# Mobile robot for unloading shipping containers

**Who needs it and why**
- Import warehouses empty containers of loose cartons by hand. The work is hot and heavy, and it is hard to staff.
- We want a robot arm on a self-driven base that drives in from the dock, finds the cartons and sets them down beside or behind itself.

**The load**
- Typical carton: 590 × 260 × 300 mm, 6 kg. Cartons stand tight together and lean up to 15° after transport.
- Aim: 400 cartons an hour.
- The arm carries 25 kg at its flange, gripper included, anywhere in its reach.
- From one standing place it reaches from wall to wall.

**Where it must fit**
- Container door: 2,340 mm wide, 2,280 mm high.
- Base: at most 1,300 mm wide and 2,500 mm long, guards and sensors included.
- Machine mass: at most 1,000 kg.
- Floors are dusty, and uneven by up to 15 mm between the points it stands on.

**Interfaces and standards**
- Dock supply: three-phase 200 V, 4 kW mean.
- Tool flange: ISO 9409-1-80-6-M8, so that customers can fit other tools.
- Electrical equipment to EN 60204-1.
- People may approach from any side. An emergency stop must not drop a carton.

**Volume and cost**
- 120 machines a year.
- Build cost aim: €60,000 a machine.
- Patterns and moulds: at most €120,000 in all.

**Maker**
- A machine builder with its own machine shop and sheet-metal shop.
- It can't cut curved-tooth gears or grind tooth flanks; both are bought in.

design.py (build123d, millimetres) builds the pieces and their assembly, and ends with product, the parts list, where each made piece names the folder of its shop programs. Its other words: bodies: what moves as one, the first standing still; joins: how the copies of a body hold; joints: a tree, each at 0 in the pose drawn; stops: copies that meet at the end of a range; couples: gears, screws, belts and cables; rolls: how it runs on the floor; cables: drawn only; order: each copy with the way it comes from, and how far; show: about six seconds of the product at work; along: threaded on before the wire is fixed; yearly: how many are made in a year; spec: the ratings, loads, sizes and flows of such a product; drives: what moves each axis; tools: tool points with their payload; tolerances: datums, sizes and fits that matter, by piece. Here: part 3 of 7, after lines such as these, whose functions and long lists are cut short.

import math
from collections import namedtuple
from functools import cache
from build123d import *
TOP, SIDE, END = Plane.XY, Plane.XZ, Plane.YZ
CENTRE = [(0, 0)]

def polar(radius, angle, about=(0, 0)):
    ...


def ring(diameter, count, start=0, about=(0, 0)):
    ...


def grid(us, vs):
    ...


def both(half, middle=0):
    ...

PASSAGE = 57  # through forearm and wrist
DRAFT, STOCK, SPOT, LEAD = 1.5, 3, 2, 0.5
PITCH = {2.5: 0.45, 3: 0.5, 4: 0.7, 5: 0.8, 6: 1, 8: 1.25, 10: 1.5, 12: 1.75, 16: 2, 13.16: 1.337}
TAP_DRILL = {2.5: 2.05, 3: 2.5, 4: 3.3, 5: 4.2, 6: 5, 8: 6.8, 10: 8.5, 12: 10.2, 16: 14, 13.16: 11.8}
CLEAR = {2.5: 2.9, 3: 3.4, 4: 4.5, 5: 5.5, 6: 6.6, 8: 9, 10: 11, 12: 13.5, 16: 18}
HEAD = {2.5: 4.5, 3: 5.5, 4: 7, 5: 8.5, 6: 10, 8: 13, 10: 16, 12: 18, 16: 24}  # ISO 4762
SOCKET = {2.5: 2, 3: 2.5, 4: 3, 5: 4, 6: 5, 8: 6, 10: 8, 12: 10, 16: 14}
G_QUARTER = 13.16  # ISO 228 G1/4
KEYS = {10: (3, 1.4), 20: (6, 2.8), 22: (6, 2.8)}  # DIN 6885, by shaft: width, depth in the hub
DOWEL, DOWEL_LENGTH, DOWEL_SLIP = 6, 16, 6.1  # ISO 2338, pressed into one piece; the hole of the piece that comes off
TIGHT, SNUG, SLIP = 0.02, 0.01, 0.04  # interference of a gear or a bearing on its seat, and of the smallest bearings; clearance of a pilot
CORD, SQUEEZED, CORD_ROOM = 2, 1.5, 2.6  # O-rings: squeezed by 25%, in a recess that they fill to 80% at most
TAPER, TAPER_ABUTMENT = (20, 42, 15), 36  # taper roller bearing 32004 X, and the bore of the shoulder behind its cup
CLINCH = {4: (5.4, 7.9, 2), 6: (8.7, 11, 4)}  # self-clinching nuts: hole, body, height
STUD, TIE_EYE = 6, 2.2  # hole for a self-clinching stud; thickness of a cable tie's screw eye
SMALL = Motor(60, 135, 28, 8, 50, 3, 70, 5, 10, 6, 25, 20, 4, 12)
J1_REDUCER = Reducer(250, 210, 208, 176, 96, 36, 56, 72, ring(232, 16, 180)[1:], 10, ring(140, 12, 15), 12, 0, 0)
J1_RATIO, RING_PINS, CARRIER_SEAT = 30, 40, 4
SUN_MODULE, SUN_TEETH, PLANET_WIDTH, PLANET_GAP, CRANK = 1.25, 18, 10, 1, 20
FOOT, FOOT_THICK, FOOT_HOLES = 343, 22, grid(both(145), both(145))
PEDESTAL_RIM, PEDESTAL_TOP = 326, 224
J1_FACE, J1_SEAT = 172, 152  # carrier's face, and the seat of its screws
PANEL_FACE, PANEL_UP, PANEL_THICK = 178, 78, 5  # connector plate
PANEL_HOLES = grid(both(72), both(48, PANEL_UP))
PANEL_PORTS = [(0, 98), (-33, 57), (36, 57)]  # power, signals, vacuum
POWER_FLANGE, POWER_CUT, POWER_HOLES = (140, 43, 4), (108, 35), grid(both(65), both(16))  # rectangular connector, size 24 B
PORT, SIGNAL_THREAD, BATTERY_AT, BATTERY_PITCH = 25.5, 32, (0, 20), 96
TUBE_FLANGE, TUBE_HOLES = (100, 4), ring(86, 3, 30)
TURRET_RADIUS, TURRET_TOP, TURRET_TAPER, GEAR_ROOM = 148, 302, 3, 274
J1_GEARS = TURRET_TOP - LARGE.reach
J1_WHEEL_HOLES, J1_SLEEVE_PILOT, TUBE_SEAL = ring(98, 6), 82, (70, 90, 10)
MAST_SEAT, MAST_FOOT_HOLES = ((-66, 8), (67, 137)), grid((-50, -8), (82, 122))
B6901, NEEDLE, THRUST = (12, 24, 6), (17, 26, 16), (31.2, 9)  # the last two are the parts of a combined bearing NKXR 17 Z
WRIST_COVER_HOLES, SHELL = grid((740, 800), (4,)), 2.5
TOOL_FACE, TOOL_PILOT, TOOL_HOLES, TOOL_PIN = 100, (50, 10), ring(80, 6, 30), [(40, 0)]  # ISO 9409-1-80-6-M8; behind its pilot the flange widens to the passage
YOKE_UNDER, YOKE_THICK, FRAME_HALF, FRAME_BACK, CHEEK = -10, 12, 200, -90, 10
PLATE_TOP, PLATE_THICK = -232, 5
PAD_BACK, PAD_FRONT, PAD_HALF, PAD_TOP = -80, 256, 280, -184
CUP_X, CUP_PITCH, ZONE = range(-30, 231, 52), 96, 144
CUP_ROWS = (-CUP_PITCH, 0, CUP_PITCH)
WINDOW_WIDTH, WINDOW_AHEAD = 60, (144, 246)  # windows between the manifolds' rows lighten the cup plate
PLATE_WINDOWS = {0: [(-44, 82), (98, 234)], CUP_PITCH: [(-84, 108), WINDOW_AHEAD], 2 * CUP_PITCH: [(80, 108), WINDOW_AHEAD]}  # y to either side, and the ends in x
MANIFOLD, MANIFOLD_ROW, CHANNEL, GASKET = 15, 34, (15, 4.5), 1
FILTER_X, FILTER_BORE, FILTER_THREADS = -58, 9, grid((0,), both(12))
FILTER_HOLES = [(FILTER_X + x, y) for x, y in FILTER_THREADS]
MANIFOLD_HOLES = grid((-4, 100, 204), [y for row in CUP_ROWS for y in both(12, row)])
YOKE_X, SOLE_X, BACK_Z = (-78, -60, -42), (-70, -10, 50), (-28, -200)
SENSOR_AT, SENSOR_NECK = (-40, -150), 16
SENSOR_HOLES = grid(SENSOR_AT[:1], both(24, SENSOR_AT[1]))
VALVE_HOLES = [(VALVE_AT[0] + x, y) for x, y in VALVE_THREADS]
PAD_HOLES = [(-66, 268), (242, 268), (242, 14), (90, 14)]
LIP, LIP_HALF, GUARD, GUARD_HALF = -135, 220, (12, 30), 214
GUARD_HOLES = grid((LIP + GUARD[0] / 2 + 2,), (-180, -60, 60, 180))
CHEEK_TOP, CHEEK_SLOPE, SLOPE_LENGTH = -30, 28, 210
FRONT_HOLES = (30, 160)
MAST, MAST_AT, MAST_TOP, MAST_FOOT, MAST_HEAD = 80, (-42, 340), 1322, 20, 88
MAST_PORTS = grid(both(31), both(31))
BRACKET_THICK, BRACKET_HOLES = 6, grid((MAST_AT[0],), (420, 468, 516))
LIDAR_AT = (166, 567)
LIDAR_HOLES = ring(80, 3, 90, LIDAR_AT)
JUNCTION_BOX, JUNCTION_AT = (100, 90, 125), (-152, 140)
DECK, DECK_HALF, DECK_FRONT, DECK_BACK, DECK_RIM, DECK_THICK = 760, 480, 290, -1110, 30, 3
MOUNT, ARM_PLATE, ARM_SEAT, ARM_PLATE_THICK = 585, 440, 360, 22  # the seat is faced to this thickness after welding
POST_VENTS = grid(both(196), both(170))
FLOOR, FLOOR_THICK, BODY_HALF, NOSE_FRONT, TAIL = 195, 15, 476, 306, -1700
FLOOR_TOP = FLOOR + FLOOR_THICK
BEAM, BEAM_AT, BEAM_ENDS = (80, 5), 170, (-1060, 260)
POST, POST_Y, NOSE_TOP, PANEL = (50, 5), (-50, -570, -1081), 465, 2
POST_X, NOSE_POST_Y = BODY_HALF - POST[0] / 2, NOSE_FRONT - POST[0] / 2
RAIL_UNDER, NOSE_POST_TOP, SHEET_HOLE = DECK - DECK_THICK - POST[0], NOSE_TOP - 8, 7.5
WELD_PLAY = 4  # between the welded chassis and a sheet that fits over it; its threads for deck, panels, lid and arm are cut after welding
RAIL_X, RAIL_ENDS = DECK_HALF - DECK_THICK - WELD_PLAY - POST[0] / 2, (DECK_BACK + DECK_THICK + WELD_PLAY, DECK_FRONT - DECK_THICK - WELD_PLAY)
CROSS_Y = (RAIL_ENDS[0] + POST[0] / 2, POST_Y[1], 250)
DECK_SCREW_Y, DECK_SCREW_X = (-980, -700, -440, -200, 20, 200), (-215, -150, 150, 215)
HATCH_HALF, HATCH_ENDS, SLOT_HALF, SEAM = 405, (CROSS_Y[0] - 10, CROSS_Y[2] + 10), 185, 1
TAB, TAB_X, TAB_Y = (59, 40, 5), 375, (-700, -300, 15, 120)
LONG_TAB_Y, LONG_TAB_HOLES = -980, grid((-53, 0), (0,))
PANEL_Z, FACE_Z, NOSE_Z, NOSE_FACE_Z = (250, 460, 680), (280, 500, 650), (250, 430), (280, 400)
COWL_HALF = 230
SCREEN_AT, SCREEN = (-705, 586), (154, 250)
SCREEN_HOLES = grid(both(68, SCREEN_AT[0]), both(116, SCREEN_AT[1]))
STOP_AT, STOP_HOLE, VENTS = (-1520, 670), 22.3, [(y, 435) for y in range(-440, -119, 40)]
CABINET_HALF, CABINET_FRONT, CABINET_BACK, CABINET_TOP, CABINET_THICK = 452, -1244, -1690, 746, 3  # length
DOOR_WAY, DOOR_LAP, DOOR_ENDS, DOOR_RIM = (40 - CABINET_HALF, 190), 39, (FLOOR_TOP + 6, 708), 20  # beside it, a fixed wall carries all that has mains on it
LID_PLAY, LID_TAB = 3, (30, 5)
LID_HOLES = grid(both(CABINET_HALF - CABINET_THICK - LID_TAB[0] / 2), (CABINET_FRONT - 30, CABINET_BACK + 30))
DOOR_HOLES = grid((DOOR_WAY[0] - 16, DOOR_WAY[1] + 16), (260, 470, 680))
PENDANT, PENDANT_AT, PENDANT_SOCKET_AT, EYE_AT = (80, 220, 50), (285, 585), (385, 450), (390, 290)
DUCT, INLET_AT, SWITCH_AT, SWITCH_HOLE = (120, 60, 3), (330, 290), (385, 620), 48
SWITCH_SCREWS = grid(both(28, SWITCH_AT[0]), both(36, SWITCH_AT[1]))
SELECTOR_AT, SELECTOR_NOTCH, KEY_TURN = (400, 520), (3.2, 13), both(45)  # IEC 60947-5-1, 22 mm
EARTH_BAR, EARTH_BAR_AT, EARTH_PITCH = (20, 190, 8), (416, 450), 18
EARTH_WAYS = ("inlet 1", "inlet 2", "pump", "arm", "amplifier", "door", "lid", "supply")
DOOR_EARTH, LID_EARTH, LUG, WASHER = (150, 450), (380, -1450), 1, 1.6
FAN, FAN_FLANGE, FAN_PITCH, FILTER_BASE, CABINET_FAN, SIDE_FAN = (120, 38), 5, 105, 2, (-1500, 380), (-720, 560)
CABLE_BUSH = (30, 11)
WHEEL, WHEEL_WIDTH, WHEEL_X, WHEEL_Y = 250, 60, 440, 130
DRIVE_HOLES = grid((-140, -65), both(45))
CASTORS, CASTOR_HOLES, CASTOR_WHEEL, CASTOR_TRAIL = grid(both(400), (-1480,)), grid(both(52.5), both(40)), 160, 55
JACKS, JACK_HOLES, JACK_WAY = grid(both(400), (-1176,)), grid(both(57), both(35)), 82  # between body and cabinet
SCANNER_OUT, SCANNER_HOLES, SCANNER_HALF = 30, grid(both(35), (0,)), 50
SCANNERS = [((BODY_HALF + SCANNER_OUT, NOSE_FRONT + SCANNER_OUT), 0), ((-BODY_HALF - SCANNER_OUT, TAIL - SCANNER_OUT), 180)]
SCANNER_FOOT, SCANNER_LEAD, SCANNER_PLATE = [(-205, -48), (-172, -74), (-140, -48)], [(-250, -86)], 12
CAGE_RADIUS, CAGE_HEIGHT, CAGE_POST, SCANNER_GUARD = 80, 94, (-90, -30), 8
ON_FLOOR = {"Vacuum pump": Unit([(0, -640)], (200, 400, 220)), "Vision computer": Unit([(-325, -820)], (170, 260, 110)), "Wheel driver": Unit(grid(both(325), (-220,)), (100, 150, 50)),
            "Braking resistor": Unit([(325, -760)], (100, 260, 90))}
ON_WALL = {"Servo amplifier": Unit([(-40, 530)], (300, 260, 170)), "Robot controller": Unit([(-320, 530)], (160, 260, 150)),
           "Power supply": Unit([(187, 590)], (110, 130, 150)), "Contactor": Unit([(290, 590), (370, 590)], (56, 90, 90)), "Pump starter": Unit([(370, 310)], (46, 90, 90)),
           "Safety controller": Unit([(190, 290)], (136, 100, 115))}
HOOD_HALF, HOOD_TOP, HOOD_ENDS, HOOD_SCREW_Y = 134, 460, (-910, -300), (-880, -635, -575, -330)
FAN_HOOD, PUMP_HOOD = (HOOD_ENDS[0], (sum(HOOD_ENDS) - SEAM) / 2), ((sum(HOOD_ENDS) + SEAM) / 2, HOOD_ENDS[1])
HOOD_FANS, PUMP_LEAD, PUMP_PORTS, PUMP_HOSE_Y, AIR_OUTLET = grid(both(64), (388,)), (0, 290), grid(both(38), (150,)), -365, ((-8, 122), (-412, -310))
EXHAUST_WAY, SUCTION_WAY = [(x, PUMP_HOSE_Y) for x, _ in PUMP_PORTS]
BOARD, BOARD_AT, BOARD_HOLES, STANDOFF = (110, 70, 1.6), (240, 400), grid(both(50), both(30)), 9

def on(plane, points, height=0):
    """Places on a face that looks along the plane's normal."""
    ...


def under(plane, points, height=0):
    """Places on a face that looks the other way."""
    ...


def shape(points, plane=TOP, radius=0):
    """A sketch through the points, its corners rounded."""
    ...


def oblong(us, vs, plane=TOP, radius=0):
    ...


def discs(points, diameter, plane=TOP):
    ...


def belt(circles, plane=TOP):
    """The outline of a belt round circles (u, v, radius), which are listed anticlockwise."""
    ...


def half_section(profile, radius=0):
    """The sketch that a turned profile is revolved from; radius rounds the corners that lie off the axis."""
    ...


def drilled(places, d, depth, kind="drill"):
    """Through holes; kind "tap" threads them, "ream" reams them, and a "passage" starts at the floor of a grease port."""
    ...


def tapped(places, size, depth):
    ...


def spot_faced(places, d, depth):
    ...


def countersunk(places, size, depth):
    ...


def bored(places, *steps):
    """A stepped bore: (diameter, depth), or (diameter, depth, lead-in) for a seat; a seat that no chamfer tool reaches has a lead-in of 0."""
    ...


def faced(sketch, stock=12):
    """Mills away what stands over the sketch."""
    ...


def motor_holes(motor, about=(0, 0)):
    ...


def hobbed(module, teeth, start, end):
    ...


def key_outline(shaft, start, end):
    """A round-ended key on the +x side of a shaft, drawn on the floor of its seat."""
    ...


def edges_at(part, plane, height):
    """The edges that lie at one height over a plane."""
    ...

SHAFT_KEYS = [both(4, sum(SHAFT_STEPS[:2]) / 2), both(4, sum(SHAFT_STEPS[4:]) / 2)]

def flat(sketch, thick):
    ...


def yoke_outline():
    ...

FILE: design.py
CHEEK_Y = both(FRAME_HALF - CHEEK / 2)


def make_gripper_yoke():
    top = YOKE_UNDER + YOKE_THICK
    with BuildPart() as yoke:
        extrude(yoke_outline(), amount=YOKE_THICK)
        bored(on(TOP, CENTRE, top), (TOOL_FACE + 0.1, top, LEAD), (PASSAGE, YOKE_THICK + 0.5))
        drilled(on(TOP, TOOL_HOLES), CLEAR[8], -YOKE_UNDER)
        drilled(on(TOP, TOOL_PIN), 8, -YOKE_UNDER, "ream")
        drilled(on(TOP, grid(YOKE_X, CHEEK_Y), top), CLEAR[5], YOKE_THICK)
    return yoke.part


SLOPE = Plane((CHEEK_TOP, 0, YOKE_UNDER), x_dir=(0, -1, 0), z_dir=(math.cos(math.radians(CHEEK_SLOPE)), 0, math.sin(math.radians(CHEEK_SLOPE))))


def cheek_outline():
    toe = polar(SLOPE_LENGTH, CHEEK_SLOPE - 90, (CHEEK_TOP, YOKE_UNDER))
    return shape([(FRAME_BACK, PLATE_TOP), (toe[0], PLATE_TOP), toe, (CHEEK_TOP, YOKE_UNDER), (FRAME_BACK, YOKE_UNDER)])


def make_gripper_cheek():
    middle = (-CHEEK / 2,)
    with BuildPart() as cheek:
        extrude(SIDE.location * cheek_outline(), amount=CHEEK)
        tapped(on(TOP, grid(YOKE_X, middle), YOKE_UNDER), 5, 14)
        tapped(under(TOP, grid(SOLE_X, middle), PLATE_TOP), 5, 12)
        tapped(under(END, grid(middle, BACK_Z), FRAME_BACK), 5, 10)
        tapped(on(SLOPE, grid((CHEEK / 2,), FRONT_HOLES)), 5, 11)
        drilled(on(SIDE, SENSOR_HOLES, CHEEK), 4, CHEEK, "tap")
        drilled(on(SIDE, [SENSOR_AT], CHEEK), SENSOR_NECK + 1, CHEEK)
    return cheek.part


BACK_THICK = 3


def gripper_back_outline():
    return oblong(both(FRAME_HALF + 3), (PLATE_TOP + 1, YOKE_UNDER + YOKE_THICK), radius=4) - oblong(both(168), (-178, -42), radius=10) - discs(grid(CHEEK_Y, BACK_Z), CLEAR[5])


def make_gripper_back():
    return flat(gripper_back_outline(), BACK_THICK)


FRONT_SCREWS = grid(CHEEK_Y, FRONT_HOLES)


def gripper_front_outline():
    return oblong(both(FRAME_HALF), (4, SLOPE_LENGTH - 16), radius=4) - oblong(both(52), (-20, 150), radius=12) - discs(FRONT_SCREWS, CLEAR[5])


def make_gripper_front():
    return flat(gripper_front_outline(), PANEL)


def cup_plate_outline():
    half = [(LIP, LIP_HALF), (PAD_BACK, LIP_HALF), (PAD_BACK, PAD_HALF), (PAD_FRONT, PAD_HALF)]
    windows = [oblong(ends, both(WINDOW_WIDTH / 2, y), radius=PLATE_THICK) for out, row in PLATE_WINDOWS.items() for ends in row for y in sorted({-out, out})]
    return shape(half + [(x, -y) for x, y in half[::-1]], radius=10) - windows


MANIFOLD_SCREWS, FILTER_SCREWS = ([(x, y + zone) for zone in both(ZONE) for x, y in holes] for holes in (MANIFOLD_HOLES, FILTER_HOLES))
PAD_SCREWS = [(x, side * y) for side in (1, -1) for x, y in PAD_HOLES]


def make_cup_plate():
    with BuildPart() as plate:
        extrude(cup_plate_outline(), amount=PLATE_THICK)
        drilled(on(TOP, grid((FILTER_X,), both(ZONE)), PLATE_THICK), FILTER_BORE, PLATE_THICK)
        drilled(on(TOP, FILTER_SCREWS, PLATE_THICK), CLEAR[4], PLATE_THICK)
        drilled(on(TOP, MANIFOLD_SCREWS, PLATE_THICK), 4, PLATE_THICK, "tap")
        drilled(on(TOP, grid(SOLE_X, CHEEK_Y) + VALVE_HOLES, PLATE_THICK), CLEAR[5], PLATE_THICK)
        drilled(on(TOP, PAD_SCREWS + GUARD_HOLES, PLATE_THICK), 3.9, PLATE_THICK)
    return plate.part


def make_cup_guard():
    with BuildPart() as guard:
        extrude(oblong(both(GUARD[0] / 2, GUARD_HOLES[0][0]), both(GUARD_HALF)), amount=-GUARD[1])
        drilled(on(TOP, GUARD_HOLES), 2.8, GUARD[1])
    return guard.part


def comb(width, start, middle_start, end, radius, plane=TOP):
    """Three rows along the cups, joined by a spine."""
    half, (spine_back, spine_front) = width / 2, both(width / 2, CUP_X[3])
    edge = [(middle_start, half), (spine_back, half), (spine_back, CUP_PITCH - half), (start, CUP_PITCH - half), (start, CUP_PITCH + half),
            (end, CUP_PITCH + half), (end, CUP_PITCH - half), (spine_front, CUP_PITCH - half), (spine_front, half), (end, half)]
    return shape(edge + [(x, -y) for x, y in edge[::-1]], plane, radius)


def manifold_outline():
    return comb(MANIFOLD_ROW, CUP_X[0] - 17, FILTER_X - 17, CUP_X[-1] + 17, 8)


def manifold_channel(plane=TOP.offset(MANIFOLD - CHANNEL[1])):
    return comb(CHANNEL[0], CUP_X[0] - 9, FILTER_X - 9, CUP_X[-1] + 9, 6.5, plane)


def make_manifold():
    with BuildPart() as manifold:
        extrude(manifold_outline(), amount=MANIFOLD)
        faced(manifold_channel())
        drilled(under(TOP, grid(CUP_X, CUP_ROWS)), G_QUARTER, MANIFOLD - CHANNEL[1], "tap")
        drilled(under(TOP, MANIFOLD_HOLES + FILTER_HOLES), CLEAR[4], MANIFOLD)
    return manifold.part


def gasket_outline():
    return manifold_outline() - manifold_channel(TOP) - discs(MANIFOLD_HOLES + FILTER_HOLES, CLEAR[4])

def make_manifold_gasket():
    return flat(gasket_outline(), GASKET)


@cache
def make_left_pad_cover():
    def plan(inset, radius):
        back, front, inner, outer, step, frame = PAD_BACK + inset, PAD_FRONT - inset, 0.3 + inset, PAD_HALF - inset, 76 + inset, FRAME_HALF + 4 + inset
        return shape([(back, frame), (step, frame), (step, inner), (front, inner), (front, outer), (back, outer)], TOP.offset(PLATE_TOP), radius)

    grip = lambda grow, height: oblong((112 - grow, 168 + grow), (96 - grow, 236 + grow), TOP.offset(height), 12 + grow)
    with BuildPart() as cover:
        extrude(plan(0, 10), amount=PAD_TOP - PLATE_TOP)
        fillet(edges_at(cover, TOP, PAD_TOP), 4)
        extrude(plan(SHELL, 9), amount=PAD_TOP - PLATE_TOP - SHELL, mode=Mode.SUBTRACT)
        extrude(grip(SHELL, PAD_TOP - 1), amount=-24)  # recessed grip
        extrude(grip(0, PAD_TOP), amount=SHELL - 25, mode=Mode.SUBTRACT)
        extrude(discs(PAD_HOLES, 9, TOP.offset(PLATE_TOP)), amount=PAD_TOP - PLATE_TOP - 1)
        spot_faced(under(TOP, PAD_HOLES, PLATE_TOP), 2.8, 14)
    return cover.part


def make_right_pad_cover():
    with BuildPart() as cover:
        add(make_left_pad_cover())
        mirror(about=Plane.XZ, mode=Mode.REPLACE)
    return cover.part


# ================================================================ Mast

MAST_BOTTOM = TURRET_TOP + MAST_FOOT
MAST_SCREWS = [(MAST_AT[0] + x, MAST_AT[1] + y) for x, y in MAST_PORTS]
MAST_CABLE, LIDAR_CABLE_UP = CABLE_BUSH[0], 480


def mast_foot_outline():
    (back, front), (near, _) = MAST_SEAT
    edge = [(back, near), (front, near), (front, MAST_AT[1] + 48), (-92, MAST_AT[1] + 48), (-92, 204), (-204, 204), (-204, 76), (back - 12, 76)]
    return shape(edge, radius=6) - discs([MAST_AT], MAST_CABLE)


def make_mast_foot():
    with BuildPart() as foot:
        extrude(mast_foot_outline(), amount=MAST_FOOT)
        drilled(on(TOP, MAST_FOOT_HOLES, MAST_FOOT), CLEAR[10], MAST_FOOT)
        drilled(on(TOP, MAST_SCREWS, MAST_FOOT), CLEAR[8], MAST_FOOT)
        drilled(on(TOP, unit_holes(JUNCTION_BOX, JUNCTION_AT), MAST_FOOT), 6, MAST_FOOT, "tap")
    return foot.part


MAST_WALL, MAST_RIB = 4, 10


def mast_section():
    far, near = MAST / 2 - MAST_WALL, 24
    quadrant = [(far, near), (near, near), (near, far), (9, far), (9, MAST / 2 - MAST_RIB)]
    half = quadrant + [(-x, y) for x, y in quadrant[::-1]]
    void = half + [(-x, -y) for x, y in half]
    return oblong(both(MAST / 2), both(MAST / 2), radius=4) - shape(void, radius=2) - discs(MAST_PORTS, TAP_DRILL[8])


def make_mast():
    with BuildPart() as mast:
        extrude(TOP.offset(MAST_BOTTOM).location * mast_section(), amount=MAST_TOP - MAST_BOTTOM)
        tapped(under(TOP, MAST_PORTS, MAST_BOTTOM), 8, 22)
        tapped(on(TOP, MAST_PORTS, MAST_TOP), 8, 22)
        drilled(under(SIDE, [(x - MAST_AT[0], z) for x, z in BRACKET_HOLES], -MAST / 2), 6, MAST_RIB, "tap")
        drilled(on(END, [(0, LIDAR_CABLE_UP)], MAST / 2), 16, MAST_WALL)
    return mast.part


CAMERA, HEAD_FLOOR, HEAD_HALF, HEAD_WALL = (82, 44, 44), 6, MAST / 2 + 4, 4
CAMERA_UP = 56
CAMERA_HOLES, CAMERA_HOOD_HOLES = grid((0,), both(12, CAMERA_UP)), grid(both(33), (28, 76))
CAMERA_UNDER, CAMERA_SOCKET = CAMERA_UP - CAMERA[2] / 2, (12, 10)  # M12 x 1, X-coded, IEC 61076-2-109


def head_form():
    with BuildPart() as form:
        extrude(oblong(both(HEAD_HALF), both(HEAD_HALF), radius=7), amount=MAST_HEAD)
        fillet(edges_at(form, TOP, MAST_HEAD), 3)
        chamfer(edges_at(form, TOP, 0), 3)
    return form.part


def hood_plan(gap):
    return oblong((-MAST / 2, MAST), both(MAST), TOP.offset(HEAD_FLOOR + gap))


def make_mast_head():
    """Floor and rear wall, with two ribs that the camera lies on."""
    with BuildPart() as head:
        add(head_form())
        faced(hood_plan(0), MAST_HEAD)
        for y in both(CAMERA[1] / 2 - 5):
            extrude(oblong((-MAST / 2, -18), both(HEAD_WALL / 2, y), TOP.offset(HEAD_FLOOR)), amount=CAMERA_UNDER - HEAD_FLOOR)
        drilled(on(TOP, MAST_PORTS, HEAD_FLOOR), CLEAR[8], HEAD_FLOOR)
        drilled(on(TOP, CENTRE, HEAD_FLOOR), MAST_CABLE, HEAD_FLOOR)
        drilled(under(END, CAMERA_HOLES, -HEAD_HALF), CLEAR[4], HEAD_WALL)
        drilled(under(END, CAMERA_HOOD_HOLES, -HEAD_HALF), 3.9, HEAD_WALL)
    return head.part


def make_camera_hood():
    """Slides off forwards, and lays bare the camera, its plug and the head's four screws."""
    with BuildPart() as hood:
        add(head_form())
        extrude(hood_plan(0.3), amount=MAST_HEAD, mode=Mode.INTERSECT)
        faced(oblong((-MAST, MAST / 2), both(MAST / 2), radius=3), MAST_HEAD - HEAD_WALL)
        faced(oblong(both(CAMERA[1] / 2 + 0.5), both(CAMERA[2] / 2 + 0.5, CAMERA_UP), END.offset(MAST / 2 - 1), 2))
        for y, z in CAMERA_HOOD_HOLES:
            extrude(oblong(both(7, y + math.copysign(2, y)), both(4.5, z), END.offset(-MAST / 2), 1.5), amount=18)
        spot_faced(under(END, CAMERA_HOOD_HOLES, -MAST / 2), 2.8, 14)
    return hood.part


def lidar_bracket_outline():
    edge = [(-80, 405), (336, 420), (344, 460), (225, 515), (218, 598), (178, 626), (130, 614), (93, 530), (-80, 530)]
    return shape(edge, radius=10) - discs(BRACKET_HOLES + LIDAR_HOLES, CLEAR[6]) - discs([LIDAR_AT], 24)


def make_lidar_bracket():
    return flat(lidar_bracket_outline(), BRACKET_THICK)


# ================================================================ Base


def unit_holes(size, at=(0, 0)):
    return grid(both(size[0] / 2 - 12, at[0]), both(size[1] / 2 + 9, at[1]))


FLOOR_UNIT_HOLES = [hole for unit in ON_FLOOR.values() for at in unit.at for hole in unit_holes(unit.size, at)]
WALL_UNIT_HOLES = [hole for unit in ON_WALL.values() for at in unit.at for hole in unit_holes(unit.size, at)]
DRIVE_SCREWS = [(side * (WHEEL_X + x), WHEEL_Y + y) for side in (-1, 1) for x, y in DRIVE_HOLES]
CASTOR_SCREWS = [(x + v, y + u) for x, y in CASTORS for u, v in CASTOR_HOLES]
SCANNER_SCREWS, SCANNER_LEADS = ([tuple(Vector(at) + Vector(p).rotate(Axis.Z, turn))[:2] for at, turn in SCANNERS for p in points] for points in (SCANNER_FOOT, SCANNER_LEAD))
STANDOFFS = [(BOARD_AT[0] + u, BOARD_AT[1] + v) for u, v in BOARD_HOLES]
DRIVE_LEADS, JACK_LEADS = grid(both(95), (WHEEL_Y,)), grid(both(300), (FLOOR_TOP + 45,))
JACK_SCREWS = [(x + u, y + v) for x, y in JACKS for u, v in JACK_HOLES]
FLOOR_WAYS = [*SCANNER_LEADS, *DRIVE_LEADS, EXHAUST_WAY]


def floor_outline():
    plan = oblong(both(BODY_HALF), (TAIL, NOSE_FRONT), radius=6) - discs(FLOOR_WAYS, CABLE_BUSH[0]) - discs(JACKS, JACK_WAY) - oblong(*AIR_OUTLET, radius=15)
    for side in (-1, 1):
        plan -= oblong((side * (WHEEL_X - WHEEL_WIDTH / 2 - 6), side * (BODY_HALF + 20)), both(112, WHEEL_Y), radius=8)
    return plan


def scanner_bracket_outline():
    return belt([(0, 0, CAGE_RADIUS), *[(*hole, 17) for hole in SCANNER_FOOT[:2]]])


def make_scanner_bracket():
    with BuildPart() as bracket:
        extrude(scanner_bracket_outline(), amount=SCANNER_PLATE)
        countersunk(on(TOP, SCANNER_HOLES, SCANNER_PLATE), 6, SCANNER_PLATE)
        drilled(on(TOP, SCANNER_FOOT, SCANNER_PLATE), CLEAR[10], SCANNER_PLATE)
    return bracket.part


def make_scanner_post():
    return flat(tube_section(POST, TOP), CAGE_HEIGHT)


def scanner_guard_outline():
    back, side = CAGE_POST[0] - POST[0] / 2 + 10, POST[0] / 2 - 10
    return belt([(0, 0, CAGE_RADIUS), (back, CAGE_POST[1] + side, 16), (back, CAGE_POST[1] - side, 16)]) - discs([CAGE_POST], 10)  # the hole vents the post


def make_scanner_guard():
    return flat(scanner_guard_outline(), SCANNER_GUARD)


def make_floor_plate():
    with BuildPart() as floor:
        extrude(floor_outline(), amount=FLOOR_THICK)
        drilled(on(TOP, DRIVE_SCREWS, FLOOR_THICK), CLEAR[10], FLOOR_THICK)
        drilled(on(TOP, CASTOR_SCREWS + JACK_SCREWS + SCANNER_SCREWS, FLOOR_THICK), 10, FLOOR_THICK, "tap")
        drilled(on(TOP, FLOOR_UNIT_HOLES, FLOOR_THICK), 6, FLOOR_THICK, "tap")
    return floor.part


def arm_plate_outline():
    return oblong(both(ARM_PLATE / 2), both(ARM_PLATE / 2), radius=12) - discs(CENTRE, 190)


def arm_seat():
    return oblong(both(ARM_SEAT / 2), both(ARM_PLATE), TOP.offset(ARM_PLATE_THICK))


def make_arm_plate():
    with BuildPart() as plate:
        extrude(arm_plate_outline(), amount=ARM_PLATE_THICK + STOCK)
        drilled(on(TOP, POST_VENTS, ARM_PLATE_THICK + STOCK), 6, ARM_PLATE_THICK + STOCK)
        faced(arm_seat())
        drilled(on(TOP, FOOT_HOLES, ARM_PLATE_THICK), 16, ARM_PLATE_THICK, "tap")
    return plate.part


def tube_section(size, plane):
    """Cold-formed square hollow section, EN 10219."""
    side, wall = size
    return oblong(both(side / 2), both(side / 2), plane, 2 * wall) - oblong(both(side / 2 - wall), both(side / 2 - wall), plane, wall)


STAND_ENDS = (FLOOR_TOP + BEAM[0], MOUNT - ARM_PLATE_THICK)
CROSS_HALF, DUCT_ENDS = RAIL_X - POST[0] / 2, (CABINET_FRONT - 12, DECK_BACK + 16)


def make_beam():
    with BuildPart() as beam:
        extrude(tube_section(BEAM, SIDE.offset(-BEAM_ENDS[1])), amount=BEAM_ENDS[1] - BEAM_ENDS[0])
        drilled(on(TOP, grid((0,), HOOD_SCREW_Y), BEAM[0] / 2), 6, BEAM[1], "tap")
    return beam.part


def make_stand_post():
    return flat(tube_section(BEAM, TOP.offset(STAND_ENDS[0])), STAND_ENDS[1] - STAND_ENDS[0])


def post(top, side_holes, face_holes):
    with BuildPart() as tube:
        extrude(tube_section(POST, TOP.offset(FLOOR_TOP)), amount=top - FLOOR_TOP)
        drilled(on(END, grid((0,), side_holes), POST[0] / 2) + under(END, grid((0,), side_holes), -POST[0] / 2), 6, POST[1], "tap")
        drilled(under(SIDE, grid((0,), face_holes), -POST[0] / 2), 6, POST[1], "tap")
    return tube.part


def make_body_post():
    return post(RAIL_UNDER, PANEL_Z, FACE_Z)


def make_nose_post():
    return post(NOSE_POST_TOP, NOSE_Z, NOSE_FACE_Z)


def make_side_rail():
    with BuildPart() as rail:
        extrude(tube_section(POST, SIDE.offset(-RAIL_ENDS[1])), amount=RAIL_ENDS[1] - RAIL_ENDS[0])
        drilled(on(TOP, grid((0,), DECK_SCREW_Y), POST[0] / 2), 6, POST[1], "tap")
    return rail.part


def make_cross_rail():
    with BuildPart() as rail:
        extrude(tube_section(POST, END), amount=CROSS_HALF, both=True)
        drilled(on(TOP, grid(DECK_SCREW_X, (0,)), POST[0] / 2), 6, POST[1], "tap")
    return rail.part


def make_cable_duct():
    wide, high, wall = DUCT
    plane = SIDE.offset(-DUCT_ENDS[1])
    return flat(oblong(both(wide / 2), both(high / 2), plane, 2 * wall) - oblong(both(wide / 2 - wall), both(high / 2 - wall), plane, wall), DUCT_ENDS[1] - DUCT_ENDS[0])


def folded(points, thick, plane=TOP):
    """The edge of a sheet that is bent along these points of its middle, to an inner radius of one thickness."""
    with BuildSketch(plane) as sketch:
        with BuildLine():
            FilletPolyline(*points, radius=1.5 * thick)
        trace(line_width=thick)
    return sketch.sketch


Tray = namedtuple("Tray", "half back front top rim thick")
DECK_TRAY = Tray(DECK_HALF, DECK_BACK, DECK_FRONT, DECK, DECK_RIM, DECK_THICK)
LID_OUT = LID_PLAY + CABINET_THICK
LID_TRAY = Tray(CABINET_HALF + LID_OUT, CABINET_BACK - LID_OUT, CABINET_FRONT + LID_OUT, CABINET_TOP, DECK_RIM + 6, CABINET_THICK)
RIM_SCREWS, HATCH_SCREWS = grid(both(RAIL_X), DECK_SCREW_Y), grid(DECK_SCREW_X, (CROSS_Y[0], CROSS_Y[2])) + grid(both(TAB_X), TAB_Y)
HATCH_SCREWS += [(x, LONG_TAB_Y) for u, _ in LONG_TAB_HOLES for x in both(TAB_X + u)]


def tray_body(tray):
    """A sheet with its four edges folded down."""
    half, back, front, top, rim, t = tray
    channel = lambda a, b: [(a + t / 2, top - rim), (a + t / 2, top - t / 2), (b - t / 2, top - t / 2), (b - t / 2, top - rim)]
    extrude(folded(channel(-half, half), t, SIDE.offset(2 * t - front)), amount=front - back - 4 * t, dir=(0, -1, 0))
    extrude(folded(channel(back, front), t, END), amount=half - 2 * t, both=True)


def hatch(inset=0):
    return oblong(both(HATCH_HALF - inset), (HATCH_ENDS[0] + inset, HATCH_ENDS[1] - inset), radius=10 - inset)


def deck_holes():
    return discs(RIM_SCREWS, SHEET_HOLE) + hatch()


def deck_slot(grow):
    return oblong(both(SLOT_HALF + grow), (-grow, DECK_FRONT), radius=4 + grow)


def hatch_sheet():
    return hatch(SEAM) - discs(HATCH_SCREWS, SHEET_HOLE) - discs(CENTRE, PEDESTAL_RIM + 12)


def deck_plate_outline():
    """Comes off backwards from round the pedestal, and lays bare the arm's two rear bolts, its connectors and the pump."""
    return hatch_sheet() - deck_slot(SEAM / 2)


def deck_insert_outline():
    return hatch_sheet() & deck_slot(-SEAM / 2)


def make_deck_plate():
    return flat(deck_plate_outline(), DECK_THICK)


def make_deck_insert():
    return flat(deck_insert_outline(), DECK_THICK)


def deck_tab_outline(holes=CENTRE):
    return oblong((holes[0][0] - 15, TAB[0] - 15), both(TAB[1] / 2), radius=4)


def make_deck_tab(holes=CENTRE):
    with BuildPart() as tab:
        extrude(deck_tab_outline(holes), amount=TAB[2])
        drilled(on(TOP, holes, TAB[2]), 6, TAB[2], "tap")
    return tab.part


def make_long_deck_tab():
    return make_deck_tab(LONG_TAB_HOLES)


def make_deck():
    with BuildPart() as deck:
        tray_body(DECK_TRAY)
        extrude(deck_holes(), amount=DECK, mode=Mode.SUBTRACT)
    return deck.part


def lid_holes():
    return discs(LID_HOLES, SHEET_HOLE) + discs([LID_EARTH], STUD)


def make_cabinet_lid():
    with BuildPart() as lid:
        tray_body(LID_TRAY)
        extrude(lid_holes(), amount=CABINET_TOP, mode=Mode.SUBTRACT)
    return lid.part


def lid_tab_outline():
    return oblong(both(LID_TAB[0] / 2), both(LID_TAB[0] / 2), radius=2)


def make_lid_tab():
    with BuildPart() as tab:
        extrude(lid_tab_outline(), amount=LID_TAB[1])
        drilled(on(TOP, CENTRE, LID_TAB[1]), 6, LID_TAB[1], "tap")
    return tab.part


SIDE_SCREWS, REAR_SCREWS = grid(POST_Y, PANEL_Z) + grid((NOSE_POST_Y,), NOSE_Z), grid(both(POST_X), FACE_Z)
BODY_FRONT, BODY_BACK, PANEL_TOP = POST_Y[0] + POST[0] / 2, POST_Y[2] - POST[0] / 2, DECK - DECK_RIM - 1


def fan_holes(at=(0, 0)):
    return grid(both(FAN_PITCH / 2, at[0]), both(FAN_PITCH / 2, at[1]))


def fan_grille(at):
    with BuildSketch() as sketch:
        add(discs(fan_holes(at), CLEAR[4]))
        for across in range(-50, 51, 10):
            with Locations((at[0] + across, at[1])):
                SlotOverall(round(2 * math.sqrt((FAN[0] / 2 - 2) ** 2 - across**2)), 6, rotation=90)
    return sketch.sketch


def side_panel_outline(screen):
    edge = [(BODY_BACK - PANEL, FLOOR), (NOSE_FRONT + PANEL, FLOOR), (NOSE_FRONT + PANEL, NOSE_TOP), (BODY_FRONT + 8, NOSE_TOP), (BODY_FRONT + 8, PANEL_TOP), (BODY_BACK - PANEL, PANEL_TOP)]
    with BuildSketch() as sketch:
        add(shape(edge, radius=6))
        add(discs(SIDE_SCREWS, SHEET_HOLE), mode=Mode.SUBTRACT)
        with Locations(*VENTS):
            SlotOverall(220, 10, rotation=90, mode=Mode.SUBTRACT)
        if screen:
            add(oblong(both(SCREEN[0] / 2 - 15, SCREEN_AT[0]), both(SCREEN[1] / 2 - 15, SCREEN_AT[1]), radius=3), mode=Mode.SUBTRACT)
            add(discs(SCREEN_HOLES, CLINCH[4][0]), mode=Mode.SUBTRACT)
        else:
            add(fan_grille(SIDE_FAN), mode=Mode.SUBTRACT)
    return sketch.sketch


def make_left_panel():
    return flat(side_panel_outline(True), PANEL)


def make_right_panel():
    return flat(side_panel_outline(False), PANEL)


def duct_notch():
    return oblong(both(DUCT[0] / 2 + 6), (0, FLOOR_TOP + DUCT[1] + 1), radius=3)


def rear_panel_outline():
    return oblong(both(BODY_HALF - 1), (FLOOR_TOP + 6, PANEL_TOP), radius=3) - duct_notch() - discs(REAR_SCREWS, SHEET_HOLE)


def make_rear_panel():
    return flat(rear_panel_outline(), PANEL)


COWL_ENDS = (NOSE_TOP + 1, RAIL_UNDER - 6)
COWL_SIDE = [(BODY_HALF - 1, BODY_FRONT + PANEL / 2), (COWL_HALF, BODY_FRONT + PANEL / 2), (COWL_HALF, COWL_HALF)]
COWL = [(-x, y) for x, y in COWL_SIDE] + COWL_SIDE[::-1]
COWL_SCREWS = grid(both(POST_X), FACE_Z[1:])


def make_cowl():
    """Closes the front of the body, round the arm's stand."""
    with BuildPart() as cowl:
        extrude(folded(COWL, PANEL, TOP.offset(COWL_ENDS[0])), amount=COWL_ENDS[1] - COWL_ENDS[0], dir=(0, 0, 1))
        extrude(discs(COWL_SCREWS, SHEET_HOLE, SIDE), amount=50, mode=Mode.SUBTRACT)
    return cowl.part


BEAM_TOP = FLOOR_TOP + BEAM[0]
HOOD_SIDE = [(BEAM_AT + 12, BEAM_TOP + PANEL / 2), (HOOD_HALF, BEAM_TOP + PANEL / 2), (HOOD_HALF, HOOD_TOP - PANEL / 2)]
HOOD = [(-x, z) for x, z in HOOD_SIDE] + HOOD_SIDE[::-1]
HOOD_SCREWS = grid(both(BEAM_AT), HOOD_SCREW_Y)


def hood_half(back, front):
    with BuildPart() as hood:
        extrude(folded(HOOD, PANEL, SIDE.offset(-front)), amount=front - back, dir=(0, -1, 0))
        extrude(discs(HOOD_SCREWS, SHEET_HOLE) + discs([SUCTION_WAY], CABLE_BUSH[0]), amount=HOOD_TOP, mode=Mode.SUBTRACT)
    return hood.part


def make_fan_hood():
    return hood_half(*FAN_HOOD)


def make_pump_hood():
    return hood_half(*PUMP_HOOD)


def hood_end_outline():
    between, across = BEAM_AT - BEAM[0] / 2 - WELD_PLAY, HOOD_HALF + PANEL / 2
    half = [(between, FLOOR_TOP + 2), (between, BEAM_TOP + PANEL), (across, BEAM_TOP + PANEL), (across, HOOD_TOP)]
    return shape(half + [(-x, z) for x, z in half[::-1]], radius=2 * PANEL)


def fan_wall_outline():
    return hood_end_outline() - [fan_grille(at) for at in HOOD_FANS] - discs([PUMP_LEAD], CABLE_BUSH[0])


def make_hood_end():
    return flat(hood_end_outline(), PANEL)


def make_fan_wall():
    return flat(fan_wall_outline(), PANEL)


NOSE = [(BODY_FRONT + 1, NOSE_TOP - PANEL / 2), (NOSE_FRONT + PANEL / 2, NOSE_TOP - PANEL / 2), (NOSE_FRONT + PANEL / 2, FLOOR)]
NOSE_SCREWS, NOSE_NOTCH = grid(both(POST_X), NOSE_FACE_Z), BEAM_AT + BEAM[0] / 2 + 6


def nose_notch():
    return oblong(both(NOSE_NOTCH), both(NOSE_NOTCH), radius=6)


def make_nose_cover():
    with BuildPart() as nose:
        extrude(folded(NOSE, PANEL, END), amount=BODY_HALF - 1, both=True)
        extrude(nose_notch(), amount=DECK, mode=Mode.SUBTRACT)
        extrude(discs(NOSE_SCREWS, SHEET_HOLE, SIDE), amount=-DECK, mode=Mode.SUBTRACT)
    return nose.part


CABINET_ENDS, CABINET_WALL = (FLOOR_TOP, CABINET_TOP - CABINET_THICK), CABINET_THICK - CABINET_FRONT
CABINET_REAR = CABINET_BACK + CABINET_THICK / 2
CABINET_SIDE = [(CABINET_HALF - CABINET_THICK / 2, y) for y in (CABINET_REAR, CABINET_FRONT - CABINET_THICK / 2)]
CABINET = [(DOOR_WAY[0], CABINET_REAR), *[(-x, y) for x, y in CABINET_SIDE], *CABINET_SIDE[::-1], (DOOR_WAY[1], CABINET_REAR)]
CABINET_NUTS = on(SIDE, [*DOOR_HOLES, EYE_AT], -CABINET_BACK)
BAR_THREADS = [(0, EARTH_PITCH * (k - (len(EARTH_WAYS) - 1) / 2)) for k in range(len(EARTH_WAYS))]
BAR_HOLES = grid((0,), both(EARTH_BAR[1] / 2 - 12))
BAR_STUDS = [(EARTH_BAR_AT[0] + u, EARTH_BAR_AT[1] + v) for u, v in BAR_HOLES]


def front_wall_holes():
    return duct_notch() + discs(JACK_LEADS, CABLE_BUSH[0])


def rear_wall_holes():
    selector = discs([SELECTOR_AT], STOP_HOLE) + oblong(both(SELECTOR_NOTCH[0] / 2, SELECTOR_AT[0]), (SELECTOR_AT[1], SELECTOR_AT[1] + SELECTOR_NOTCH[1]))
    return discs([INLET_AT, PENDANT_SOCKET_AT], PORT) + discs([SWITCH_AT], SWITCH_HOLE) + discs(SWITCH_SCREWS, 5) + selector


def side_wall_holes(side):
    return discs([STOP_AT], STOP_HOLE) + fan_grille(CABINET_FAN) if side > 0 else discs([STOP_AT], STOP_HOLE)


def make_cabinet():
    with BuildPart() as cabinet:
        extrude(folded(CABINET, CABINET_THICK, TOP.offset(CABINET_ENDS[0])), amount=CABINET_ENDS[1] - CABINET_ENDS[0], dir=(0, 0, 1))
        extrude(SIDE.location * front_wall_holes(), amount=CABINET_WALL, mode=Mode.SUBTRACT)
        extrude(SIDE.offset(-CABINET_BACK).location * rear_wall_holes(), amount=-CABINET_THICK, mode=Mode.SUBTRACT)
        for side in (-1, 1):
            extrude(END.location * side_wall_holes(side), amount=side * CABINET_HALF, mode=Mode.SUBTRACT)
        drilled(under(SIDE, WALL_UNIT_HOLES + BAR_STUDS, -CABINET_FRONT), STUD, CABINET_THICK)
        drilled(under(SIDE, STANDOFFS, -CABINET_FRONT), 4.2, CABINET_THICK)
        drilled(CABINET_NUTS, CLINCH[6][0], CABINET_THICK)
    return cabinet.part


DOOR_FOLD = [(z, out) for z, outs in ((DOOR_ENDS[0] + PANEL / 2, (-DOOR_RIM, PANEL / 2)), (DOOR_ENDS[1] - PANEL / 2, (PANEL / 2, -DOOR_RIM))) for out in outs]
DOOR_RIM_ENDS = (DOOR_WAY[0] + 4, DOOR_WAY[1] - 4)


def door_face():
    return oblong((DOOR_WAY[0] - DOOR_LAP, DOOR_WAY[1] + DOOR_LAP), (DOOR_ENDS[0] + 2 * PANEL, DOOR_ENDS[1] - 2 * PANEL), radius=3)


def door_holes():
    with BuildSketch() as sketch:
        add([discs(DOOR_HOLES, SHEET_HOLE), discs([DOOR_EARTH], STUD)])
        with Locations(*grid(range(-370, 11, 20), (610,))):
            SlotOverall(100, 6, rotation=90)  # the filtered air leaves here
    return sketch.sketch


def make_cabinet_door():
    """A screwed access door with stiffening rims, which carries nothing but its earth wire."""
    with BuildPart() as door:
        extrude(door_face(), amount=PANEL)
        extrude(folded(DOOR_FOLD, PANEL, END.offset(DOOR_RIM_ENDS[0])), amount=DOOR_RIM_ENDS[1] - DOOR_RIM_ENDS[0], dir=(1, 0, 0))
        extrude(door_holes(), amount=PANEL, mode=Mode.SUBTRACT)
    return door.part


BATTERY_HOLES = grid(both(BATTERY_PITCH / 2), (BATTERY_AT[1],))
POWER_SCREWS = [(PANEL_PORTS[0][0] + u, PANEL_PORTS[0][1] + v) for u, v in POWER_HOLES]


def connector_plate_outline():
    power, signals, vacuum = PANEL_PORTS
    plan = oblong(both(82), (2, PANEL_UP + 57), radius=5) - oblong(both(POWER_CUT[0] / 2, power[0]), both(POWER_CUT[1] / 2, power[1]), radius=3)
    return plan - discs(PANEL_HOLES, CLEAR[5]) - discs([signals], SIGNAL_THREAD + 0.5) - discs([vacuum], PORT) - discs([BATTERY_AT], 10)


def make_connector_plate():
    with BuildPart() as plate:
        extrude(connector_plate_outline(), amount=PANEL_THICK)
        drilled(on(TOP, BATTERY_HOLES + POWER_SCREWS, PANEL_THICK), 4, PANEL_THICK, "tap")
    return plate.part


def make_stop_board():
    with BuildPart() as board:
        extrude(oblong(both(BOARD[0] / 2), both(BOARD[1] / 2)), amount=BOARD[2])
        drilled(on(TOP, BOARD_HOLES, BOARD[2]), 3.2, BOARD[2])
    return board.part


# ================================================================ Bought parts


def turned(profile):
    with BuildPart() as part:
        revolve(half_section(profile), Axis.Z)
    return part.part


def hexagon(across_flats, height):
    return shape(ring(across_flats / math.cos(math.radians(30)), 6), TOP.offset(height))


def female(size, places, depth, pitch=None):
    return [{"male": False, "d": size, "pitch": pitch or PITCH[size], "from": list(p.position), "to": list((p * Pos(0, 0, -depth)).position)} for p in places]


def male(size, start, end, pitch=None):
    return [{"male": True, "d": size, "pitch": pitch or PITCH[size], "from": [0, 0, start], "to": [0, 0, end]}]


@cache
def make_screw(name):
    """Socket screws ISO 4762, ISO 7380, ISO 10642 and ISO 4026, and a pan-head tapping screw."""
    kind, sizes = name.split()
    d, length = (float(v) for v in sizes.lstrip("M").split("x"))
    shank = [(0, -length), (d, -length, min(0.12 * d, 0.6))]
    if kind == "ISO4762":
        profile, socket, top, deep = [*shank, (d, 0), (HEAD[d], 0), (HEAD[d], d, 0.1 * d), (0, d)], SOCKET[d], d, 0.55 * d
    elif kind == "ISO7380":
        wide, top = {3: 5.7, 4: 7.6, 5: 9.5, 6: 10.5}[d], 0.55 * d
        profile, socket, deep = [*shank, (d, 0), (wide, 0), (wide, 0.15 * top), (0.9 * wide, 0.4 * top), (0.5 * wide, top), (0, top)], {3: 2, 4: 2.5, 5: 3, 6: 4}[d], 0.35 * d
    elif kind == "ISO10642":
        profile, socket, top, deep = [*shank, (d, -0.62 * d), (2.24 * d, 0), (0, 0)], {4: 2.5, 5: 3, 6: 4}[d], 0, 0.4 * d
    elif kind == "ISO4026":
        profile, socket, top, deep = [*shank, (d, 0), (0, 0)], d / 2, 0, d / 2
    else:
        profile, socket, top, deep = [(0, -length), (0.2 * d, -length), (d, 0.8 * d - length), (d, 0), (6.6, 0), (6.6, 1.7), (4.5, 2.9), (0, 2.9)], 2.5, 2.9, 1.5
    with BuildPart() as screw:
        revolve(half_section(profile), Axis.Z)
        extrude(hexagon(socket, top), amount=-deep, mode=Mode.SUBTRACT)
    return screw.part


@cache
def make_dowel(d=DOWEL, length=DOWEL_LENGTH):
    return turned([(0, 0), (d, 0, d / 10), (d, length, d / 10), (0, length)])


@cache
def make_sleeve(bore, outer, start, end):
    return turned([(bore, start), (outer, start), (outer, end), (bore, end)])


def make_shim(bore, outer, thick):
    return make_sleeve(bore + 0.1, outer - 0.1, 0, thick)


@cache
def make_o_ring(bore, cord):
    with BuildPart() as o_ring:
        Torus((bore + cord) / 2, cord / 2)
    return o_ring.part


def make_shaft_key():
    return flat(key_outline(SMALL.shaft, *SHAFT_KEYS[0]), KEYS[SMALL.shaft][0])


@cache
def make_sealed_ring(size, inner):
    """A ring of a sealed ball bearing; balls and seals are drawn with the outer one."""
    bore, outer, width = size
    land, lip = bore + 0.32 * (outer - bore), bore + 0.7 * (outer - bore)
    if inner:
        return turned([(bore, 0, 0.3), (land, 0), (land, width), (bore, width, 0.3)])
    return turned([(land + 0.1, 0.4), (lip, 0.4), (lip, 0), (outer, 0, 0.3), (outer, width, 0.3), (lip, width), (lip, width - 0.4), (land + 0.1, width - 0.4)])


@cache
def make_raced_ring(size, inner):
    """A ring of a crossed roller or angular contact bearing; its rollers or balls are drawn as one ridge on the inner ring."""
    bore, outer, width = size
    pitch, half, middle = (bore + outer) / 2 - 0.8, 0.27 * width, width / 2
    if inner:
        return turned([(bore, 0, 0.6), (pitch - 0.5, 0), (pitch - 0.5, middle - half), (pitch + 0.4, middle - half), (pitch + 0.4 + 2 * half, middle), (pitch + 0.4, middle + half),
                       (pitch - 0.5, middle + half), (pitch - 0.5, width), (bore, width, 0.6)])
    return turned([(pitch + 0.5, 0), (outer, 0, 0.6), (outer, width, 0.6), (pitch + 0.5, width), (pitch + 0.5, middle + half), (pitch + 0.5 + 2 * half, middle), (pitch + 0.5, middle - half)])

@cache
def make_taper_ring(inner):
    """A ring of the taper roller bearing, the outer one's back on z = 0; the rollers are drawn as one cone on the inner ring."""
    bore, outer, width = TAPER
    if inner:
        return turned([(bore, 0, 0.3), (26, 0), (26, 1.5), (33.2, 1.5), (38, 11.5), (31, 12), (31, width), (bore, width, 0.6)])
    return turned([(32.6, 0), (outer, 0, 0.6), (outer, 12), (38.35, 12)])


@cache
def make_combined_ring(inner):
    """A needle bearing with a roller thrust bearing, its shoulder on z = 0. The inner ring is the thrust washer; all rollers are drawn with the outer one."""
    (bore, outer, width), (cap, high) = NEEDLE, THRUST
    if inner:
        return turned([(bore + TIGHT, -high, 0.3), (27.6, -high), (27.6, 1 - high), (29.6, 1 - high), (29.6, 3 - high), (bore + TIGHT, 3 - high)])
    return turned([(bore + SLIP, width), (outer, width, LEAD), (outer, 0), (cap, 0, 0.3), (cap, 0.4 - high), (28, 0.4 - high), (28, 0.9 - high), (30, 0.9 - high),
                   (30, 3.02 - high), (bore + SLIP, 3.02 - high)])


@cache
def make_shaft_seal(size):
    """Its open side, toward the grease, looks along +z."""
    bore, outer, width = size
    section = [(0.93, 0), (1, 0.1), (1, 0.9), (0.93, 1), (0.76, 1), (0.72, 0.28), (0.32, 0.28), (0.36, 0.88), (0.23, 0.95), (0, 0.72), (0.2, 0.28), (0.22, 0)]
    return turned([(bore + a * (outer - bore), b * width) for a, b in section])


@cache
def make_sealing_cap(size):
    d, width = size
    return turned([(0, 0), (d, 0, LEAD), (d, -width, LEAD), (d - 4, -width), (d - 4, -2), (0, -2)])


@cache
def make_screw_plug():
    with BuildPart() as plug:
        revolve(half_section([(0, -12), (G_QUARTER, -12, 0.8), (G_QUARTER, 0), (18, 0), (18, 3, LEAD), (0, 3)]), Axis.Z)
        extrude(hexagon(6, 3), amount=-7, mode=Mode.SUBTRACT)
    return plug.part


def motor_plugs(motor):
    """Where the power lead and the encoder lead leave their keyed plugs, toward -z."""
    return [(0.6 * motor.side, side * motor.side / 8, motor.cap - motor.length + 2) for side in (-1, 1)]


def motor_rooms(motor):
    """Along the motor: the ends of the stator, and of the brake's room."""
    back = motor.cap - motor.length
    return -motor.flange - 0.1 * motor.side, back + 0.36 * motor.side, back + 0.24 * motor.side, back + 0.12 * motor.side


@cache
def make_motor_stator(motor):
    side, back = motor.side, motor.cap - motor.length
    cut = math.sqrt(2) * (motor.circle / 2 - HEAD[motor.screw] / 2 - 1.5) - side / 2
    octagon = [p for a, b in ((1, 0), (0, 1), (-1, 0), (0, -1)) for p in ((a * side / 2 + b * cut, b * side / 2 - a * cut), (a * side / 2 - b * cut, b * side / 2 + a * cut))]
    front, rear, brake, brake_end = motor_rooms(motor)
    journal, gap = motor.shaft + (4 if motor is SMALL else 6) + 0.1, 0.6 * side
    with BuildPart() as stator:
        extrude(oblong(both(side / 2), both(side / 2), radius=0.07 * side), amount=-motor.flange)
        extrude(shape(octagon, radius=2), amount=back)
        revolve(half_section([(0, 0), (motor.pilot - 0.02, 0), (motor.pilot - 0.02, motor.spigot, LEAD), (0, motor.spigot)]), Axis.Z)
        drilled(on(TOP, motor_holes(motor)), CLEAR[motor.screw], motor.flange)
        for x, y, z in motor_plugs(motor):
            extrude(oblong((0.48 * side, x + 0.1 * side), both(side / 9, y), TOP.offset(z), side / 16), amount=0.35 * side)
        revolve(half_section([(0, motor.spigot), (journal, motor.spigot), (journal, front), (gap, front), (gap, rear), (journal, rear), (journal, brake), (0.75 * side, brake),
                              (0.75 * side, brake_end), (journal, brake_end), (journal, back), (0, back)]), Axis.Z, mode=Mode.SUBTRACT)
    return stator.part


@cache
def make_motor_rotor(motor):
    """Shaft and key, magnets, brake disc and the encoder's code disc."""
    side, back = motor.side, motor.cap - motor.length
    front, rear, brake, brake_end = motor_rooms(motor)
    journal, seat = motor.shaft + (4 if motor is SMALL else 6), motor.shaft - 0.02
    with BuildPart() as rotor:
        revolve(half_section([(0, motor.reach), (seat, motor.reach, LEAD), (seat, motor.shoulder), (journal, motor.shoulder), (journal, front - 0.2), (0.6 * side - 1, front - 0.2),
                              (0.6 * side - 1, rear + 0.2), (journal, rear + 0.2), (journal, brake - 1), (0.7 * side, brake - 1), (0.7 * side, brake_end + 1), (journal, brake_end + 1),
                              (journal, back - 6), (0.5 * side, back - 6), (0.5 * side, back - 8), (0, back - 8)]), Axis.Z)
        extrude(key_outline(motor.shaft, motor.shoulder + 1, motor.key_end), amount=KEYS[motor.shaft][0])
        spot_faced(on(TOP, CENTRE, motor.reach), motor.end_screw, motor.end_depth)
    return rotor.part


@cache
def make_motor_encoder(motor):
    back, wide = motor.cap - motor.length, 0.72 * motor.side
    return turned([(wide - 6, back), (wide, back), (wide - 2, -motor.length, 4), (0, -motor.length), (0, back - 10), (wide - 6, back - 10)])


def main_bearings(reducer, play):
    """The two angular contact rows between carrier and case."""
    return [p for z in (18, reducer.length - 10) for p in ((reducer.carrier + play, z - 5), (reducer.carrier + play + 10, z), (reducer.carrier + play, z + 5))]


def make_reducer_case(reducer):
    r = reducer
    with BuildPart() as case:
        revolve(half_section([(r.carrier + 0.1, r.length), (r.pilot - SLIP, r.length, 1), (r.pilot - SLIP, r.flange_to), (r.outer, r.flange_to, 1), (r.outer, r.flange_from, 2),
                              (r.body, r.flange_from), (r.body, CARRIER_SEAT + 4, 1), (r.carrier + 0.1, CARRIER_SEAT + 4), *main_bearings(r, 0.1)]), Axis.Z)
        drilled(on(TOP, r.case_holes, r.flange_to), CLEAR[r.case_screw], r.flange_to - r.flange_from)
    return case.part


def cranks(reducer):
    return ring(SUN_MODULE * (SUN_TEETH + reducer.planet), 3)


CARRIER_THREAD, CRANK_LENGTH, SLEEVE_FOOT, TUBE_RING_AT = 22, 40, 28, 16


def make_reducer_carrier(reducer):
    """The carrier with the cycloidal discs that it shuts in, which are not drawn apart."""
    r = reducer
    bore = [(r.bore, r.length), (r.bore, 0)] if r.planet else [(112, r.length), (112, r.length - 9), (r.bore, r.length - 9), (r.bore, SLEEVE_FOOT + 10), (r.bore + 10, SLEEVE_FOOT + 5), (r.bore, SLEEVE_FOOT), (70.2, SLEEVE_FOOT), (70.2, 0)]
    with BuildPart() as carrier:
        revolve(half_section([(r.carrier - SLIP, 0, 1), *main_bearings(r, -SLIP), (r.carrier - SLIP, r.length), *bore]), Axis.Z)
        spot_faced(under(TOP, r.carrier_holes), r.carrier_screw, CARRIER_THREAD)
        if r.planet:
            for at in cranks(r):
                revolve(Pos(*at) * half_section(crank_profile(r, 0.1)), Axis((*at, 0), (0, 0, 1)), mode=Mode.SUBTRACT)
        else:
            spot_faced(under(TOP, TUBE_HOLES), 4, 10)
            extrude(discs(CENTRE, TUBE_SEAL[0] + 2 * SQUEEZED, TOP.offset(TUBE_RING_AT)), amount=CORD_ROOM / 2, both=True, mode=Mode.SUBTRACT)
    return carrier.part


def crank_profile(reducer, play):
    foot, top = reducer.length - CRANK_LENGTH, reducer.length + PLANET_GAP
    return [(0, foot - play), (CRANK + play, foot - play), (CRANK + play, foot + 10 - play), (CRANK + 8 + play, foot + 10 - play), (CRANK + 8 + play, foot + 28 + play),
            (CRANK + play, foot + 28 + play), (CRANK + play, top), (0, top)]


def make_reducer_crank(reducer):
    start = reducer.length + PLANET_GAP
    with BuildPart() as crank:
        extrude(discs(CENTRE, SUN_MODULE * (reducer.planet + 2), TOP.offset(start)), amount=PLANET_WIDTH)
        hobbed(SUN_MODULE, reducer.planet, start, start + PLANET_WIDTH)
        revolve(half_section(crank_profile(reducer, 0)), Axis.Z)
    return crank.part


def make_j1_reducer_input():
    journal, top, foot = J1_REDUCER.bore - 0.1, J1_GEARS - J1_FACE, SLEEVE_FOOT + 0.1
    with BuildPart() as sleeve:
        revolve(half_section([(74, foot), (journal, foot), (journal + 9.8, foot + 4.9), (journal, foot + 9.8), (journal, top - 16), (110, top - 16), (110, top),
                              (J1_SLEEVE_PILOT - 0.02, top), (J1_SLEEVE_PILOT - 0.02, top + 6, LEAD), (74, top + 6)]), Axis.Z)
        spot_faced(on(TOP, J1_WHEEL_HOLES, top), 6, 14)
    return sleeve.part
